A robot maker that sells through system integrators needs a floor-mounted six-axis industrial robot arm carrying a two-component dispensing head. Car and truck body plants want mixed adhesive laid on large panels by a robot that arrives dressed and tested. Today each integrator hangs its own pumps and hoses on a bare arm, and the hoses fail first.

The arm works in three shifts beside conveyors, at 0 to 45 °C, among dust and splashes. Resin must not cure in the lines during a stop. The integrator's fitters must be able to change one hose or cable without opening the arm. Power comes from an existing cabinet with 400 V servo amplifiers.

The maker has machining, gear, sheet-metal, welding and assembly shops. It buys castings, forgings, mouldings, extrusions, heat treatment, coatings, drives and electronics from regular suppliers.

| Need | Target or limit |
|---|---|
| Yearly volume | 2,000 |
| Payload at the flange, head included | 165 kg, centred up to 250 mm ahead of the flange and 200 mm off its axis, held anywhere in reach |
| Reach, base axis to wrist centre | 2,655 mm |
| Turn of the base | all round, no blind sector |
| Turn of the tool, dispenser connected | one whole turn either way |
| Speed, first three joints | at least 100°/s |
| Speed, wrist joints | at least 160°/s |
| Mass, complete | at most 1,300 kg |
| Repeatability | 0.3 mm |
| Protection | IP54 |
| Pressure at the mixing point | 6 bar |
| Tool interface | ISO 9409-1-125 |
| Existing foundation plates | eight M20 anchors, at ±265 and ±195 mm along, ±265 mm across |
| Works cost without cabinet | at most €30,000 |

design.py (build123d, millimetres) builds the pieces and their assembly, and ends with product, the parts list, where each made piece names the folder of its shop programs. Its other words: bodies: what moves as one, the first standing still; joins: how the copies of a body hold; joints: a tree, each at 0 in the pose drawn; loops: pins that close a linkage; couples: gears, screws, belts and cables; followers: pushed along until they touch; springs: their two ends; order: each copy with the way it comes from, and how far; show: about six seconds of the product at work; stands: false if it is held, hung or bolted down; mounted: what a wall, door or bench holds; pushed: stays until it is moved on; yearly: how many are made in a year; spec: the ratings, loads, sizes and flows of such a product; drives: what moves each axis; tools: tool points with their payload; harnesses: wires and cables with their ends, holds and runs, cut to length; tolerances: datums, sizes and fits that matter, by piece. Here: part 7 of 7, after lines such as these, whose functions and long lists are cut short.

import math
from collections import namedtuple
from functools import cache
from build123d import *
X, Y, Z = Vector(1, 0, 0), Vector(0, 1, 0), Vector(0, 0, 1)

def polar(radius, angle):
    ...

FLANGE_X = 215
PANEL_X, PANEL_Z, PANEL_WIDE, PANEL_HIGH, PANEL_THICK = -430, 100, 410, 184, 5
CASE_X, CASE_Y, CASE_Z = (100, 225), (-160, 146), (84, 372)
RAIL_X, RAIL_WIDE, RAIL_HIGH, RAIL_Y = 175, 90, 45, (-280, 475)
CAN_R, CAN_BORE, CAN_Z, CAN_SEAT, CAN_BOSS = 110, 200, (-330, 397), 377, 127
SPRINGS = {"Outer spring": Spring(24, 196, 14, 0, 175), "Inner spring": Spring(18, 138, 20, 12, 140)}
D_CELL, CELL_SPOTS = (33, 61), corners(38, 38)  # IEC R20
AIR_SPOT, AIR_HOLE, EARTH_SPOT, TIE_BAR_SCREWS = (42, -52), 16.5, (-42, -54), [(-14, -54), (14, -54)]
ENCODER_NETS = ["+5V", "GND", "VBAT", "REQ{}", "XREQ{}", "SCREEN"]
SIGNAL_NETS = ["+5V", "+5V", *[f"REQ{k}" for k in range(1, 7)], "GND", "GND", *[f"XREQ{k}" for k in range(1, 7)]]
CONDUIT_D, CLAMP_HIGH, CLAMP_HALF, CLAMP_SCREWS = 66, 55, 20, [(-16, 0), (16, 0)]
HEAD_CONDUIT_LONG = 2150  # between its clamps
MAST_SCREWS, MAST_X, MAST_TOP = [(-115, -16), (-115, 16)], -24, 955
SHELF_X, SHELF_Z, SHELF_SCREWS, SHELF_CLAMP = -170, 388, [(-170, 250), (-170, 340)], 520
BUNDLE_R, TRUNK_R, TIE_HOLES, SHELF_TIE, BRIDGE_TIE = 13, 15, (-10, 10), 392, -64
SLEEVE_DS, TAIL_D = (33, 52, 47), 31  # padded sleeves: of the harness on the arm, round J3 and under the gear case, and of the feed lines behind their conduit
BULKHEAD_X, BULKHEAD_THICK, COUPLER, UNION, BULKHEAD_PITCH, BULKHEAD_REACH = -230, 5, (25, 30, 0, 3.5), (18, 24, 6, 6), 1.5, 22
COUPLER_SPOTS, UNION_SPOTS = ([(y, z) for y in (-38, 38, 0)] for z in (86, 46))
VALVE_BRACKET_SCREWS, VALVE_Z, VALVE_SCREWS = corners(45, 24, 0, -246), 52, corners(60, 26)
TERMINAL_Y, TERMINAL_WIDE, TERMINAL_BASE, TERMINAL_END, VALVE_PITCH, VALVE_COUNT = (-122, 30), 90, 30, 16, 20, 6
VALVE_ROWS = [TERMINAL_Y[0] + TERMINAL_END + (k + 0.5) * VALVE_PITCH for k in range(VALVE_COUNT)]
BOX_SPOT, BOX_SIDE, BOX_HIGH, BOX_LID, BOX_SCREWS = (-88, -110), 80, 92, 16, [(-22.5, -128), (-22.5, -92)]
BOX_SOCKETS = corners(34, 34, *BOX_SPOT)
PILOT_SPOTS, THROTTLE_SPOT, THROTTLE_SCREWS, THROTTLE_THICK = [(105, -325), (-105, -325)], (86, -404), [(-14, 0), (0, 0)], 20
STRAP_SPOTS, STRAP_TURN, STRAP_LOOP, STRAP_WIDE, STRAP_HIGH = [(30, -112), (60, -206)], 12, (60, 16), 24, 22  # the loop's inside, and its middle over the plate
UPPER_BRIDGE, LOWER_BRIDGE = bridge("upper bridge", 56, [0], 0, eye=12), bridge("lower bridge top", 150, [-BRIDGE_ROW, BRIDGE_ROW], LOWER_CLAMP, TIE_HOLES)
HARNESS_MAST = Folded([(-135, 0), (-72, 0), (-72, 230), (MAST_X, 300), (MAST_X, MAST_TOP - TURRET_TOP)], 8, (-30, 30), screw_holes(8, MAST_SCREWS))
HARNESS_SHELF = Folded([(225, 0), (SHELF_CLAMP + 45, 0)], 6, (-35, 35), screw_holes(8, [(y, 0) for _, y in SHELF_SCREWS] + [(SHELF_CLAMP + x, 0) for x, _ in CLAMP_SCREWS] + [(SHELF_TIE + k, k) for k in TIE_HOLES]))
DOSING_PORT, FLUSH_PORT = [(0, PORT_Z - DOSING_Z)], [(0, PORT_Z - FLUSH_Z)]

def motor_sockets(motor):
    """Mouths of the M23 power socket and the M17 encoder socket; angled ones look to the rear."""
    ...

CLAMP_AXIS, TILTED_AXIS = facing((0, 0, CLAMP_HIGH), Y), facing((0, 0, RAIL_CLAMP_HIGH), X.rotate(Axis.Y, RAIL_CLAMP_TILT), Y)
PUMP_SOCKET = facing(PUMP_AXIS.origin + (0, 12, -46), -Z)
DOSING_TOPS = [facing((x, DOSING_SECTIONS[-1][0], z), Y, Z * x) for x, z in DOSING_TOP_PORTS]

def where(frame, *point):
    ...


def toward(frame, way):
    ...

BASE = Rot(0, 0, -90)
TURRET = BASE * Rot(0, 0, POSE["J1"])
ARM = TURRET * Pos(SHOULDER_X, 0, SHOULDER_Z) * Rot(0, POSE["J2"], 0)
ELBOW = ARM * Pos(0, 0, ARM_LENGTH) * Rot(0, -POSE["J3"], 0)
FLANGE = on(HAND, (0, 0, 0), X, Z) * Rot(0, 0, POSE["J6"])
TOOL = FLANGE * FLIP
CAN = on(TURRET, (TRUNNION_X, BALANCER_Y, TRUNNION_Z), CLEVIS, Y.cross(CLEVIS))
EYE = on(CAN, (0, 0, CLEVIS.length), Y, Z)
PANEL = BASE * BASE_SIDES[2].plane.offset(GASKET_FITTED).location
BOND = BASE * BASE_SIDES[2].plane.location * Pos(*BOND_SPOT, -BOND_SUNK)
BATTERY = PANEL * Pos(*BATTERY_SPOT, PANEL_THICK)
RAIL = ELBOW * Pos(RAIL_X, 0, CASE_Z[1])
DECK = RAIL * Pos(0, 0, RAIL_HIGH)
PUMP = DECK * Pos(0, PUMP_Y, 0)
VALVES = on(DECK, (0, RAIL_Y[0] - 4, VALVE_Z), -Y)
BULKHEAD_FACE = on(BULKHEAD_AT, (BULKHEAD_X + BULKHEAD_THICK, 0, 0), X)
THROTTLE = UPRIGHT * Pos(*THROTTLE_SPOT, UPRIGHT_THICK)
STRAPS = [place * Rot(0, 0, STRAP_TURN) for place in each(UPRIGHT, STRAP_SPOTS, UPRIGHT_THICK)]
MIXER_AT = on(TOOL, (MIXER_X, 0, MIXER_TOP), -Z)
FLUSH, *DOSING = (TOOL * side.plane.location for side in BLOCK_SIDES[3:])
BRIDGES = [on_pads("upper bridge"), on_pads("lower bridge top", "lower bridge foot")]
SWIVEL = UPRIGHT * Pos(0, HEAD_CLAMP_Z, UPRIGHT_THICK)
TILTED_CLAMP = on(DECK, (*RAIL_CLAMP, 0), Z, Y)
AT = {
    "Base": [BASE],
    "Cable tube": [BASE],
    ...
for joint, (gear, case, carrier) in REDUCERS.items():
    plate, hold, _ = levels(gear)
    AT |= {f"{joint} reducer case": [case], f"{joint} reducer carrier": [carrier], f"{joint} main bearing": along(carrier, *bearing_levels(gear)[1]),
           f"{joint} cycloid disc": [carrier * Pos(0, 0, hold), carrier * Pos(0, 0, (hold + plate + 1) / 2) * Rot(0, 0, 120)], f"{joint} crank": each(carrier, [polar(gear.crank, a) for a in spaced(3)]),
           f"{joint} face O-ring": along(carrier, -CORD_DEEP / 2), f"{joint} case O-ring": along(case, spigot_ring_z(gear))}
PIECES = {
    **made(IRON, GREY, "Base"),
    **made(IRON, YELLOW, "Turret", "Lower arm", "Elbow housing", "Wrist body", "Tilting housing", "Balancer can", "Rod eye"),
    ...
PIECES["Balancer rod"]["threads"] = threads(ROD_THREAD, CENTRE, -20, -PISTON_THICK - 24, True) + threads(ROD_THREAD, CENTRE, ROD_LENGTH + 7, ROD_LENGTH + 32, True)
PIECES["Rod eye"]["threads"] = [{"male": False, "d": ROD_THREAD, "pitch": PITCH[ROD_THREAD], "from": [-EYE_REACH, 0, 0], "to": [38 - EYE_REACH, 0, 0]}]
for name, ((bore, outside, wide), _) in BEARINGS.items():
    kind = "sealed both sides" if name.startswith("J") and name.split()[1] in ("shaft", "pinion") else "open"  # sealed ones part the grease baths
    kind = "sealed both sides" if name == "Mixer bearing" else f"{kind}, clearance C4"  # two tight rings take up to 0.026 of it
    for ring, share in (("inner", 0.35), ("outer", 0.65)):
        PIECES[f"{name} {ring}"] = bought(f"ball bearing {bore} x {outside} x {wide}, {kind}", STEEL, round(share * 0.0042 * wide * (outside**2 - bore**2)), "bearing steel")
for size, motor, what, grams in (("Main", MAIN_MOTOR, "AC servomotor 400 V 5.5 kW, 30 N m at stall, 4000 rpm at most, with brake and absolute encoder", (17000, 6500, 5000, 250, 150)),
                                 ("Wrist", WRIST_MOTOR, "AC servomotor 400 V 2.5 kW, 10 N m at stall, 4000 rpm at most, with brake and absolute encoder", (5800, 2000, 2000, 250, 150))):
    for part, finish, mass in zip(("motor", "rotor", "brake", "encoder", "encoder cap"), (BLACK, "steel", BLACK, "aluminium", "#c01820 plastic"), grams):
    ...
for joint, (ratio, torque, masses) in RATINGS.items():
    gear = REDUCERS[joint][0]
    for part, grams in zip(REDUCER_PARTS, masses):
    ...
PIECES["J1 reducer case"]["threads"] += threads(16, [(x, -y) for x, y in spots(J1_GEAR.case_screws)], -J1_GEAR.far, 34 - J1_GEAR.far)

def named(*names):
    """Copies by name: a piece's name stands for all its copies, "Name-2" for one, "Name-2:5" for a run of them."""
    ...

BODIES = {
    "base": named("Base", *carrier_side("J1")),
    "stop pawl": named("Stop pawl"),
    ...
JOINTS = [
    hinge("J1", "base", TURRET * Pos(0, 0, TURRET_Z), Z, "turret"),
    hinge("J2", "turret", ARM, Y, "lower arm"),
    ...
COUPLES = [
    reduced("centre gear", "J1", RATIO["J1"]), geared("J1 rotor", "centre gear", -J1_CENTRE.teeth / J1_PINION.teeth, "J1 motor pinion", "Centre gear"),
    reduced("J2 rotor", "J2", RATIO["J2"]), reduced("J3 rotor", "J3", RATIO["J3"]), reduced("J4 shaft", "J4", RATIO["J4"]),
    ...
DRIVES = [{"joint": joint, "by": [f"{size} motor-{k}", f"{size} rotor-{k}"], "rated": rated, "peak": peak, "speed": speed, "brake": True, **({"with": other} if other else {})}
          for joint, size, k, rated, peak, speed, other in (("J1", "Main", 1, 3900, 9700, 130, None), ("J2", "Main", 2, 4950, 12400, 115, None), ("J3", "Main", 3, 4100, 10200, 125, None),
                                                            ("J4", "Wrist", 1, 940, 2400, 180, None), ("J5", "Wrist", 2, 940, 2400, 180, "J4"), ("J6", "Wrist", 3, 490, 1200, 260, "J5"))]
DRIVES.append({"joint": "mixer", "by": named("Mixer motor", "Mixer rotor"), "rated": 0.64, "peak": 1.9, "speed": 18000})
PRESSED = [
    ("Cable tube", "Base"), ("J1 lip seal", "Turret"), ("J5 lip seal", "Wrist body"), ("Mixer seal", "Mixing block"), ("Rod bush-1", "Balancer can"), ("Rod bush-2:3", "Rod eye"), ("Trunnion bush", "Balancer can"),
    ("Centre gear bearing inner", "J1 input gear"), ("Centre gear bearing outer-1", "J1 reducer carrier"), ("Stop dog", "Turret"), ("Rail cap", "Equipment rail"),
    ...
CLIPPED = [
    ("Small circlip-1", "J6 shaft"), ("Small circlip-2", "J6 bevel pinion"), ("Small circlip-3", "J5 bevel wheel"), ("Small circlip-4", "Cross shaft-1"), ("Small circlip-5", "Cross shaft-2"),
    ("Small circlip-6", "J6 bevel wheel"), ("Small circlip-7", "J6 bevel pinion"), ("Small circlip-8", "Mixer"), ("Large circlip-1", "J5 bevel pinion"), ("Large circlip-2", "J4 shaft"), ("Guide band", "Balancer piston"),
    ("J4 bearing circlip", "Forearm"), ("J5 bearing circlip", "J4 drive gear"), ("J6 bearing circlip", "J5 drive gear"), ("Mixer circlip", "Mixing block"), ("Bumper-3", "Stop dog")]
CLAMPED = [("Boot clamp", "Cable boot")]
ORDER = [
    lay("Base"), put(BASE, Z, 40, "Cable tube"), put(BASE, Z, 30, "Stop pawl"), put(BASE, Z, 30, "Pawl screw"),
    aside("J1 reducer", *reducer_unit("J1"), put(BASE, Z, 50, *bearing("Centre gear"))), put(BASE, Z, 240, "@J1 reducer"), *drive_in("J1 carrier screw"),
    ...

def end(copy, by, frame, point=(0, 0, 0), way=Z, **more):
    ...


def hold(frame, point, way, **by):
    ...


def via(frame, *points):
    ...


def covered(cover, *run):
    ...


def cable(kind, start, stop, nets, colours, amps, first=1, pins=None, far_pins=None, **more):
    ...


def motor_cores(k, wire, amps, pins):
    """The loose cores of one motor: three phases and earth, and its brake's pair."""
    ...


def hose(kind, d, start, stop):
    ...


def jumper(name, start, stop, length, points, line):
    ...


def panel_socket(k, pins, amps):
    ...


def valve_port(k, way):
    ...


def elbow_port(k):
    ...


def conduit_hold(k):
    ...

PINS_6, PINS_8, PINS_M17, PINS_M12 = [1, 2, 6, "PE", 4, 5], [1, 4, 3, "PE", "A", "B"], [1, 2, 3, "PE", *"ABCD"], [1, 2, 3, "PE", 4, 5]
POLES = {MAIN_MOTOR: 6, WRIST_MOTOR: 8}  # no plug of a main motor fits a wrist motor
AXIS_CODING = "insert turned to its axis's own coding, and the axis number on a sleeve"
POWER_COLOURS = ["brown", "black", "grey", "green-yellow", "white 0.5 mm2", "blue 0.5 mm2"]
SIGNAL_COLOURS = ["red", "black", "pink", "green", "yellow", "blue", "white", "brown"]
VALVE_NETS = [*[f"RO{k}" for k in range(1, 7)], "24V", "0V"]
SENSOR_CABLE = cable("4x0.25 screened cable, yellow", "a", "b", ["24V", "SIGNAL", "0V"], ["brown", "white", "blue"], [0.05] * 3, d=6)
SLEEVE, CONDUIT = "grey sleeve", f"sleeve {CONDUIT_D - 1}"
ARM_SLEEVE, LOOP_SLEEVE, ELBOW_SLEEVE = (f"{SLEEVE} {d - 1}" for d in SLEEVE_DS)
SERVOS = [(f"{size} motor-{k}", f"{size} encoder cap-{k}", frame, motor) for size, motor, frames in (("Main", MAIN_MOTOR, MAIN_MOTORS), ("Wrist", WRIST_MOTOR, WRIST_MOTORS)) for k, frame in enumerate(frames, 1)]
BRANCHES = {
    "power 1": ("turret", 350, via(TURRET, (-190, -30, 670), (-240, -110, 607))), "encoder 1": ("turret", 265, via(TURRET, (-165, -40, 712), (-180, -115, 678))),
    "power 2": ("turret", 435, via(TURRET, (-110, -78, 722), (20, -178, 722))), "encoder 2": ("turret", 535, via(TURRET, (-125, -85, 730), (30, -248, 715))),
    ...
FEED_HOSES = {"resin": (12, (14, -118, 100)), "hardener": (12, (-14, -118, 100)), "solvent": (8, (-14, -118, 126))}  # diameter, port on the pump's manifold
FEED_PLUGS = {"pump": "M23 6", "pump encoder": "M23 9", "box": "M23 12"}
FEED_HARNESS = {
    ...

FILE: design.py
    "ends": {**{f"{name} in": end(f"Coupler-{k}", by, BULKHEAD_FACE, (*spot, BULKHEAD_REACH)) for k, ((name, by), spot) in enumerate(zip(FEED_PLUGS.items(), COUPLER_SPOTS), 1)},
             **{f"{name} in": end(f"Hose union-{k}", "fitting", BULKHEAD_FACE, (*spot, BULKHEAD_REACH)) for k, (name, spot) in enumerate(zip(FEED_HOSES, UNION_SPOTS), 1)},
             **{name: end("Pump sensor", "fitting", PUMP, port, -Y) for name, (_, port) in FEED_HOSES.items()},
             **{name: end(f"Pump shield-{k}", by, AT["Pump shield"][k - 1] * PUMP_SOCKET.location, exit=toward(PUMP, way.normalized()))
                for k, (name, by, way) in enumerate((("pump", "M12 power 6", -Y), ("pump encoder", "M12 8", X - Y)), 1)},
             "box": end("Junction box", FEED_PLUGS["box"], DECK, (*BOX_SOCKETS[1], BOX_HIGH + 10))},
    "holds": {**{f"clamp {k}": conduit_hold(k) for k in range(1, 5)}, "strap": hold(DECK, (32, 285, 6), Y, by="tape", on="Equipment rail-1"),
              "corner": hold(RAIL, (-(RAIL_WIDE + TAIL_D) / 2 - 1, CASE_Y[1] + 12, 8), Z.rotate(Axis.X, 20), by="tape", on="Elbow housing-1"),  # clear of the lower arm when the forearm is thrown back
              "rail": hold(DECK, (-(RAIL_WIDE + TAIL_D) / 2 - 1, 55, -3), Y, by="tape", on="Equipment rail-1")},
    "runs": [*[[f"{name} in", length, "clamp 3"] for name, length in zip(FEED_PLUGS, (150, 150, 145))], *[[f"{name} in", 215, "clamp 3"] for name in FEED_HOSES],
             covered(CONDUIT, "clamp 3", 885, *via(TURRET, (80, 510, 455), (280, 470, 620)), "clamp 2", 563, "clamp 1",
                     745, *via(ARM, (5, 455, 840), (15, 495, 920), (45, 550, 995), (105, 535, 1055), (165, 470, 1100), (200, 400, 1155), (210, 350, 1235)), "clamp 4"),
             covered(f"sleeve {TAIL_D - 1}", "clamp 4", 202, *via(ELBOW, (158, 240, 305), (130, 182, 325)), "corner", 120, "rail"),
             ["rail", 320, *via(DECK, (-70, -5, -5), (-50, -48, 55), (0, -15, 100)), "resin"], ["rail", 275, *via(DECK, (-72, 5, -5), (-62, -28, 50), (-25, 5, 98)), "hardener"],
             ["rail", 300, *via(DECK, (-82, 5, 0), (-80, -25, 70), (-30, 10, 124)), "solvent"], ["rail", 405, *via(DECK, (-95, -5, 10), (-118, -5, 130), (-112, -40, 215)), "box"],
             ["rail", 540, *via(DECK, (-68, -5, -12), (-42, -52, 20), (15, -20, 24), (40, 70, 24), (42, 180, 28)), "strap"], ["strap", 195, "pump"], ["strap", 300, *via(DECK, (55, 440, 22)), "pump encoder"]],
    "cables": [cable("4x0.75+2x0.5 screened robot cable, 600 V, blue", "pump in", "pump", ["PU", "PV", "PW", "PE", "PBKP", "PBKM"], POWER_COLOURS, [4, 4, 4, 0, 0.4, 0.4], pins=PINS_6, far_pins=PINS_M12),
               cable("8x0.14 screened robot cable, red", "pump encoder in", "pump encoder", ["P5V", "P0V", "PA", "PXA", "PB", "PXB", "PZ", "PXZ"], SIGNAL_COLOURS, [0.1] * 8),
               {"kind": "4x0.5+4x2x0.14 screened twisted-pair hybrid robot cable, 600 V", "from": "box in", "to": "box", "amps": 1.5},
               *[hose("PTFE hose, grey", d, f"{name} in", name) for name, (d, _) in FEED_HOSES.items()]]}

# All supplies come from the controller's cabinet, through the two sockets of the base.
#   400 V three-phase from the six-axis amplifier: at 1.65 N m/A, 18 A to each of J1 to J3 and 6 A to each of J4 to J6, on cores U, V, W.
#   90 V from its brake outputs: 0.4 A to each brake, on a thin pair beside them. The stop chain drops both supplies, and the brakes close.
#   5 V, 0.6 A, and one data pair an axis: second socket, encoder board, encoder cables. Four D cells hold the counts through the board's 200 mA fuse.
#   Protective earth: a core to each motor's frame, and from the two terminals of the socket's leading PE contact a lead each to the base casting and to its panel.
#   Screens: the encoder cables' go by drain wires to the board's plated screw holes, apart from its 0 V.
#   24 V, 1 A: six outputs to the valve terminal, on the valve cable.
# The dispenser's own controller feeds the pump (200 V, 4 A), its brake (24 V, 0.4 A), the mixer (200 V, 1.5 A) and the sensors (24 V); each signal pair of a hybrid cable has its own screen.
# The motors' cores lie loose and fine-stranded in a greased sleeve, each motor's laid up together, and so bear J1's 185 degrees on the 720 mm along its axis
ROBOT_HARNESS = {
    "name": "Robot", "after": "Guard screw-1",
    "ends": {"power": panel_socket(1, 46, 40),  # 40 A contacts for J1 to J3; the other modules have 16 and 10 A
             "earth": end("Earth screw", "ring M5", PANEL, (*EARTH_SPOT, 0), Y, row=toward(PANEL, -Z)), "base earth": end("Base earth screw", "ring M6", BOND, way=-Y, row=toward(BOND, Z)),
             "air": end("Air port", "fitting", PANEL, (*AIR_SPOT, PANEL_THICK - 20), -Z),
             **{f"board {k}": {"board": "Encoder board-1", "ref": f"J{k}", "keyed": "axis number on a sleeve"} for k in range(1, 7)},
             **{f"power {k}": end(copy, f"M23 {POLES[motor]}", frame * motor_sockets(motor)[0].location, keyed=AXIS_CODING) for k, (copy, _, frame, motor) in enumerate(SERVOS, 1)},
             **{f"encoder {k}": end(cap, f"M17 {POLES[motor]}", frame * motor_sockets(motor)[1].location, keyed=AXIS_CODING) for k, (_, cap, frame, motor) in enumerate(SERVOS, 1)},
             "valves": end("Valve terminal", "M12 8", VALVES, (-25, TERMINAL_Y[0] - 10, 20), -Y, after="Pump screw-1"), "valve air": end("Valve terminal", "fitting", VALVES, (5, TERMINAL_Y[0] - 10, 20), -Y, after="Pump screw-1")},
    "holds": {"base": hold(BASE, (-285, 0, 63 + TRUNK_R), X), "tie bar": hold(BASE, (-235, 0, 63 + TRUNK_R), X, tie="Tie bar-1"),
              "mast top": hold(TURRET, (MAST_X + TRUNK_R, 0, MAST_TOP - 15), Z, tie="Harness mast-1"), "turret": hold(TURRET, (-150, 0, 790), Z),
              "mast foot": hold(TURRET, (-72 - HARNESS_MAST.thick - BUNDLE_R, 0, 590), Z, tie="Harness mast-1"), "shelf": hold(TURRET, (SHELF_X, SHELF_TIE, SHELF_Z + HARNESS_SHELF.thick + BUNDLE_R), (X + Y).normalized(), tie="Harness shelf-1"),
              "bridge": hold(BRIDGES[1], (0, BRIDGE_TIE, LOWER_BRIDGE.section[2][1] - BUNDLE_R), Y, tie="Lower bridge-1"),
              "arm clamp": hold(AT["Clamp liner"][0], (), Y, by="Clamp liner-1"), "elbow clamp": hold(AT["Clamp liner"][1], (), Y, by="Clamp liner-2"),
              "guard": hold(AT["Clamp liner"][2], (), Y, by="Clamp liner-3"), "elbow": hold(ELBOW, (-130, -208, 125), X)},
    "runs": [covered("ties", "power", 228, "base"), ["earth", 165, "base"], ["base earth", 175, "base"], ["air", 150, "base"], *[[f"board {k}", 150, "base"] for k in range(1, 7)],
             ["base", 50, "tie bar"], covered(SLEEVE, "tie bar", 1180, *via(BASE, (-45, 0, 85), (0, 0, 220), (0, 0, 500)), "mast top"),
             covered(SLEEVE, "mast top", 450, *via(TURRET, (-25, 0, 1000), (-85, 0, 1030), (-145, 0, 975)), "turret", 215, "mast foot", 520, *via(TURRET, (-125, 45, 470), (-180, 160, 435), (-200, 310, 425)), "shelf",
                     860, *via(TURRET, (-70, 420, 420), (130, 395, 450), (290, 380, 620)), "bridge"),
             covered(ARM_SLEEVE, "bridge", 610, *via(ARM, (0, 362, 430), (0, 356, 680)), "arm clamp"),
             covered(LOOP_SLEEVE, "arm clamp", 700, *via(ARM, (-10, 385, 960), (-30, 460, 1010), (-20, 540, 1080)), *via(ELBOW, (95, 490, 155), (210, 340, 215)), "elbow clamp"),
             covered(ELBOW_SLEEVE, "elbow clamp", 500, *via(ELBOW, (260, 165, 175), (275, 112, 112), (245, 28, 50), (175, -70, 15)), "guard"),
             covered(SLEEVE, "guard", 395, *via(ELBOW, (108, -258, 55), (30, -245, 128)), "elbow"),
             *[covered("sleeve", breakout, length, *way, name) if "power" in name else [breakout, length, *way, name] for name, (breakout, length, way) in BRANCHES.items()],
             ["guard", 372, *via(ELBOW, (135, -280, 60), (148, -302, 200)), "valves"], ["guard", 422, *via(ELBOW, (155, -280, 50), (178, -302, 200)), "valve air"]],
    "wires": [["PE", "power.PE", "earth.1", "4 mm2 green-yellow"], ["PE", "power.PE", "base earth.1", "4 mm2 green-yellow"],
              *[core for k, size in enumerate([("4 mm2 PTFE", 18, PINS_6)] * 3 + [("1.5 mm2", 6, PINS_8)] * 3, 1) for core in motor_cores(k, *size)]],
    "cables": [*[cable("6x0.14 screened twisted-pair robot cable", f"board {k}", f"encoder {k}", [net.format(k) for net in ENCODER_NETS], SIGNAL_COLOURS, [0.1, 0.1, 0, 0, 0, 0]) for k in range(1, 7)],
               cable("8x0.25 robot cable", "power", "valves", VALVE_NETS, SIGNAL_COLOURS, [0.1] * 6 + [1, 1], 37), hose("PU hose, black", 8, "air", "valve air")]}

PANEL_HARNESSES = [
    {"name": "Encoder lead", "after": "Tie bar-1", "ends": {"socket": panel_socket(2, 16, 10), "board": {"board": "Encoder board-1", "ref": "J7"}},
     "runs": [covered("twisted", "socket", 105, *via(BASE, (-385, 66, 98)), "board")],
     "wires": [[net, f"socket.{k}", f"board.{k}", *(("AWG22 red", 0.3) if net == "+5V" else ("AWG22 black", 0.3) if net == "GND" else ("AWG24 yellow" if net[0] == "X" else "AWG24 green", 0.02))] for k, net in enumerate(SIGNAL_NETS, 1)]},
    {"name": "Battery lead", "after": "Tie bar-1", "ends": {"box": end("Battery box", "lead", BATTERY, (-20, 0, 1 - D_CELL[1]), -Z), "board": {"board": "Encoder board-1", "ref": "J8"}},
     "runs": [covered("twisted", "box", 130, *via(BASE, (-345, -70, 98)), "board")], "wires": [["CELLS", "box.1", "board.1", "AWG24 red", 0.01], ["GND", "box.2", "board.2", "AWG24 black", 0.01]]}]


def strapped(*across):
    """The way through the hose straps, at these distances from their middles."""
    return [where(strap, x, y, STRAP_HIGH) for strap, x in zip(STRAPS, across) for y in (STRAP_WIDE / 2, -STRAP_WIDE / 2)]


# Lines of the head: colour, valve, port, the hold they come from, free length, way. The second pair has a spare turn; the last line carries solvent from the pump's manifold, the others air
HEAD_LINES = [("red", "Pilot valve-1", (271, 105, -295), "head", 339, strapped(10, 10)), ("blue", "Pilot valve-1", (257, 105, -295), "head", 343, strapped(21, 21)),
              ("red", "Pilot valve-2", (271, -105, -295), "coil", 214, []), ("blue", "Pilot valve-2", (257, -105, -295), "coil", 221, []),
              *[(colour, "Flush valve", (334, y, -488), "wrap end", 360, via(TOOL, (330, y / 2 - 26, -230), (336, y / 2 - 16, -340))) for colour, y in (("red", -9), ("blue", 9))]]
COIL = [(316 + 3.5 * k, 55 + y, z - 134) for k, (y, z) in enumerate(polar(63, angle) for angle in range(180, 541, 45))]
HEAD_WAY = [(750, -370, 2250), (770, -600, 2300), (920, -730, 2230), (1110, -680, 2080), (1250, -510, 1920), (1390, -350, 1810), (1580, -230, 1760), (1810, -120, 1770), (1980, 30, 1760)]
HEAD_HARNESS = {
    "name": "Head conduit",
    "ends": {"box": end("Junction box", "M17 8", DECK, (*BOX_SOCKETS[2], BOX_HIGH + 10)), "mixer": end("Mixer encoder", "lead", MIXER_AT, (0, 0, -112), -Z),
             **{f"pump {k}": end("Pump sensor", "fitting", PUMP, (side * 9, -122, 190), -Y) for k, side in enumerate((1, -1), 1)},
             **{f"dosing {k}": end(f"Dosing valve-{k}", "fitting", valve * top.location) for k, (valve, top) in enumerate(zip(DOSING, DOSING_TOPS), 1)},
             **{f"terminal {k}": valve_port(k, -X) for k in range(1, VALVE_COUNT)}, "solvent": end("Pump sensor", "fitting", PUMP, (0, -104, 156), -Y),
             **{f"line {k}": end(valve, "fitting", TOOL, port) for k, (_, valve, port, *_) in enumerate(HEAD_LINES, 1)}},
    "holds": {"rail": hold(TILTED_CLAMP * TILTED_AXIS.location, (), Z, by="Tilted clamp-1"), "head": hold(SWIVEL, (0, 0, CLAMP_HIGH), Y, by="Swivel clamp-1"),
              "air": hold(DECK, (BOX_SPOT[0] - BOX_SIDE / 2 - 12, BOX_SPOT[1], 30), Y, by="tape", on="Junction box-1"),
              "wrap": hold(TOOL * Pos(0, 0, 30), COIL[0], -Z), "wrap end": hold(TOOL, COIL[0], -Z), "coil": hold(TOOL, COIL[-1], -Z)},
    # The conduit's slack lies in a bow to the right of the forearm, and pays out as the wrist turns. Its end turns in the swivel, so that only the loose lines in it twist, over its whole length
    "runs": [covered(CONDUIT, "rail", HEAD_CONDUIT_LONG, *via(TURRET, *HEAD_WAY), "head"),
             ["rail", 380, *via(DECK, (15, -105, 55), (-5, -65, 120), (-35, -75, 200), (-85, -110, 210)), "box"], ["head", 253, *strapped(-20), "mixer"],
             *[["rail", 330, *via(DECK, (x + 8, -112, 58), (x + 4, -88, 100), (x, -72, 160), (x, -10, 190)), f"pump {k}"] for k, x in enumerate((9, -9), 1)],
             ["rail", 300, *via(DECK, (28, -105, 52), (22, -55, 90), (8, 0, 148)), "solvent"],
             ["head", 441, *strapped(-5, -8), *via(TOOL, (272, 54, -300)), "dosing 1"], ["head", 440, *via(TOOL, (280, -16, -80), (265, -38, -170), (270, -48, -300)), "dosing 2"],
             covered("ties", "rail", 335, *via(DECK, (15, -95, 36), (-25, -40, 32), (-90, -28, 30), (-135, -60, 30)), "air"),
             *[["air", 265, *via(DECK, (-140, -220, 30 + (VALVE_ROWS[k] + 14) / 2), (-110, -288, VALVE_Z + VALVE_ROWS[k])), f"terminal {k}"] for k in range(1, VALVE_COUNT)],
             ["head", 122, "wrap"], covered("sleeve 24", "wrap", 30, "wrap end"), ["wrap end", 400, *via(TOOL, *COIL[1:-1]), "coil"],
             *[[start, length, *way, f"line {k}"] for k, (*_, start, length, way) in enumerate(HEAD_LINES, 1)]],
    "cables": [cable("4x0.5+2x2x0.14 screened twisted-pair hybrid robot cable, 600 V", "box", "mixer", ["MU", "MV", "MW", "PE", "M5V", "M0V", "MD", "MXD"],
                     POWER_COLOURS[:4] + [f"{colour} 0.14 mm2" for colour in SIGNAL_COLOURS[4:]], [1.5] * 3 + [0] + [0.1] * 4, pins=PINS_M17),
               *[hose("PTFE hose, grey", 12, f"pump {k}", f"dosing {k}") for k in (1, 2)], *[hose(f"PU hose, {line[0]}", 8, f"terminal {k}", f"line {k}") for k, line in enumerate(HEAD_LINES[:-1], 1)],
               hose("PTFE hose, blue", 8, "solvent", "line 6")]}

JUMPERS = [
    *[jumper(f"{name} line {k}", end(f"Pilot valve-{k}", "fitting", TOOL, (x, side * y, -359), -Z), elbow_port(2 * k - n), length, via(TOOL, *[(u, side * v, w) for u, v, w in way]), hose(f"PU hose, {colour}", 6, "a", "b"))
      for k, side in enumerate((1, -1), 1) for n, (name, colour, x, y, length, way) in enumerate((("Return", "red", 274, 100, 92, []), ("Dosing", "blue", 274, 114, 162, [(300, 142, -435)])))],
    # Solvent from the flush valve's foot washes each dosing needle's packing, and the throttle sets how fast the resin valve shuts
    *[jumper(f"Wash line {k}", elbow_port(4 + k), elbow_port(6 + k), 148, via(TOOL, (355, side * 46, -420), (342, side * 42, -470)), hose("PTFE hose, blue", 6, "a", "b")) for k, side in enumerate((1, -1), 1)],
    jumper("Exhaust line", end("Dosing valve-1", "fitting", DOSING[0], (0, 100, 34.3), Z.rotate(Axis.X, -19)), end("Throttle block", "fitting", THROTTLE, (-8, -21, THROTTLE_THICK / 2), -Y),
           140, via(TOOL, (280, 92, -430), (260, 104, -452), (250, 88, -462)), hose("PU hose, blue", 4, "a", "b")),
    jumper("Pump open line", valve_port(0, -X), end("Metering pump", "fitting", PUMP, (-8, -30, 50), -Y), 560, via(DECK, (-115, -265, -48), (-105, -140, -20), (-95, -20, 0), (-25, 60, 45)), hose("PU hose, red", 8, "a", "b")),
    jumper("Pump shut line", valve_port(0, X), end("Metering pump", "fitting", PUMP, (12, -30, 50), -Y), 645,
           via(DECK, (85, -270, -68), (62, -215, -100), (12, -168, -80), (-60, -145, -60), (-105, -70, -25), (-75, 20, 25), (-5, 80, 48)), hose("PU hose, blue", 8, "a", "b")),
    jumper("Pressure sensor lead", end("Junction box", "M12 4", DECK, (*BOX_SOCKETS[0], BOX_HIGH + 10)), end("Sensor head", "lead", PUMP, (0, 18, 203), -Y), 365, via(DECK, (-45, -40, 215), (0, 100, 232)), SENSOR_CABLE),
    jumper("Flow sensor lead", end("Junction box", "M12 4", DECK, (*BOX_SOCKETS[3], BOX_HIGH + 10)), end("Pump sensor", "lead", PUMP, (20, -118, 130), -Y), 275, via(DECK, (-45, -100, 190), (20, -45, 165), (32, 10, 132)), SENSOR_CABLE)]

product = {
    "name": "Six-axis industrial robot, 165 kg, with dispensing head",
    "yearly": 2000,
    "pieces": PIECES,
    "bodies": BODIES,
    "joins": [[copy, *named(seat), how] for how, pairs in (("press", PRESSED), ("snap", CLIPPED), ("clamp", CLAMPED)) for name, seat in pairs for copy in named(name)],
    "joints": JOINTS,
    "loops": [{"between": ["balancer rod", "lower arm"], "at": where(EYE), "axis": toward(ARM, Y)}],
    "couples": COUPLES,
    "followers": [{"joint": "stop pawl", "between": named("Stop pawl", "Bumper-3"), "pushed": True}],
    "drives": DRIVES,
    "springs": [{"copy": f"{name}-1", "from": ["balancer", where(CAN, 0, 0, CAN_SEAT)], "to": ["balancer rod", where(AT[name][0])]} for name in SPRINGS],
    "tools": [{"on": "Tool flange-1", "at": where(FLANGE, 0, 0, FLANGE_X), "payload_kg": 165}],
    "harnesses": [*PANEL_HARNESSES, ROBOT_HARNESS, FEED_HARNESS, HEAD_HARNESS, *JUMPERS],
    "order": ORDER,
    "tolerances": {"together": [["Upright plate", "Adapter plate"], ["Adapter plate", "Tool spacer"]]},  # their dowel holes are reamed through both at assembly
    "show": [{"move": {"J1": -22, "J2": 14, "J3": 10, "J5": 4, "J6": -22}, "seconds": 1.2},
             {"move": {"J1": 25, "J6": 25, "mixer": 3600}, "seconds": 2, "steady": True},
             {"move": {"J1": 70, "J2": -56, "J3": -12, "J4": 45, "J5": 25, "J6": 50}, "seconds": 1.5},
             {"move": {"J1": 0, "J2": 0, "J3": 0, "J4": 0, "J5": 0, "J6": 0}, "seconds": 1.5}],
    "spec": {"grams": 1_135_000,
             "ip": 54, "flows": [{"of": "resin", "bar": 6, "in": where(valve, *DOSING_PORT[0], -6), "out": where(AT["Needle"][0], 0, 0, 12), "bore": 1.5} for valve in DOSING]},
    "stands": False,
    "mounted": ["Base-1"]}
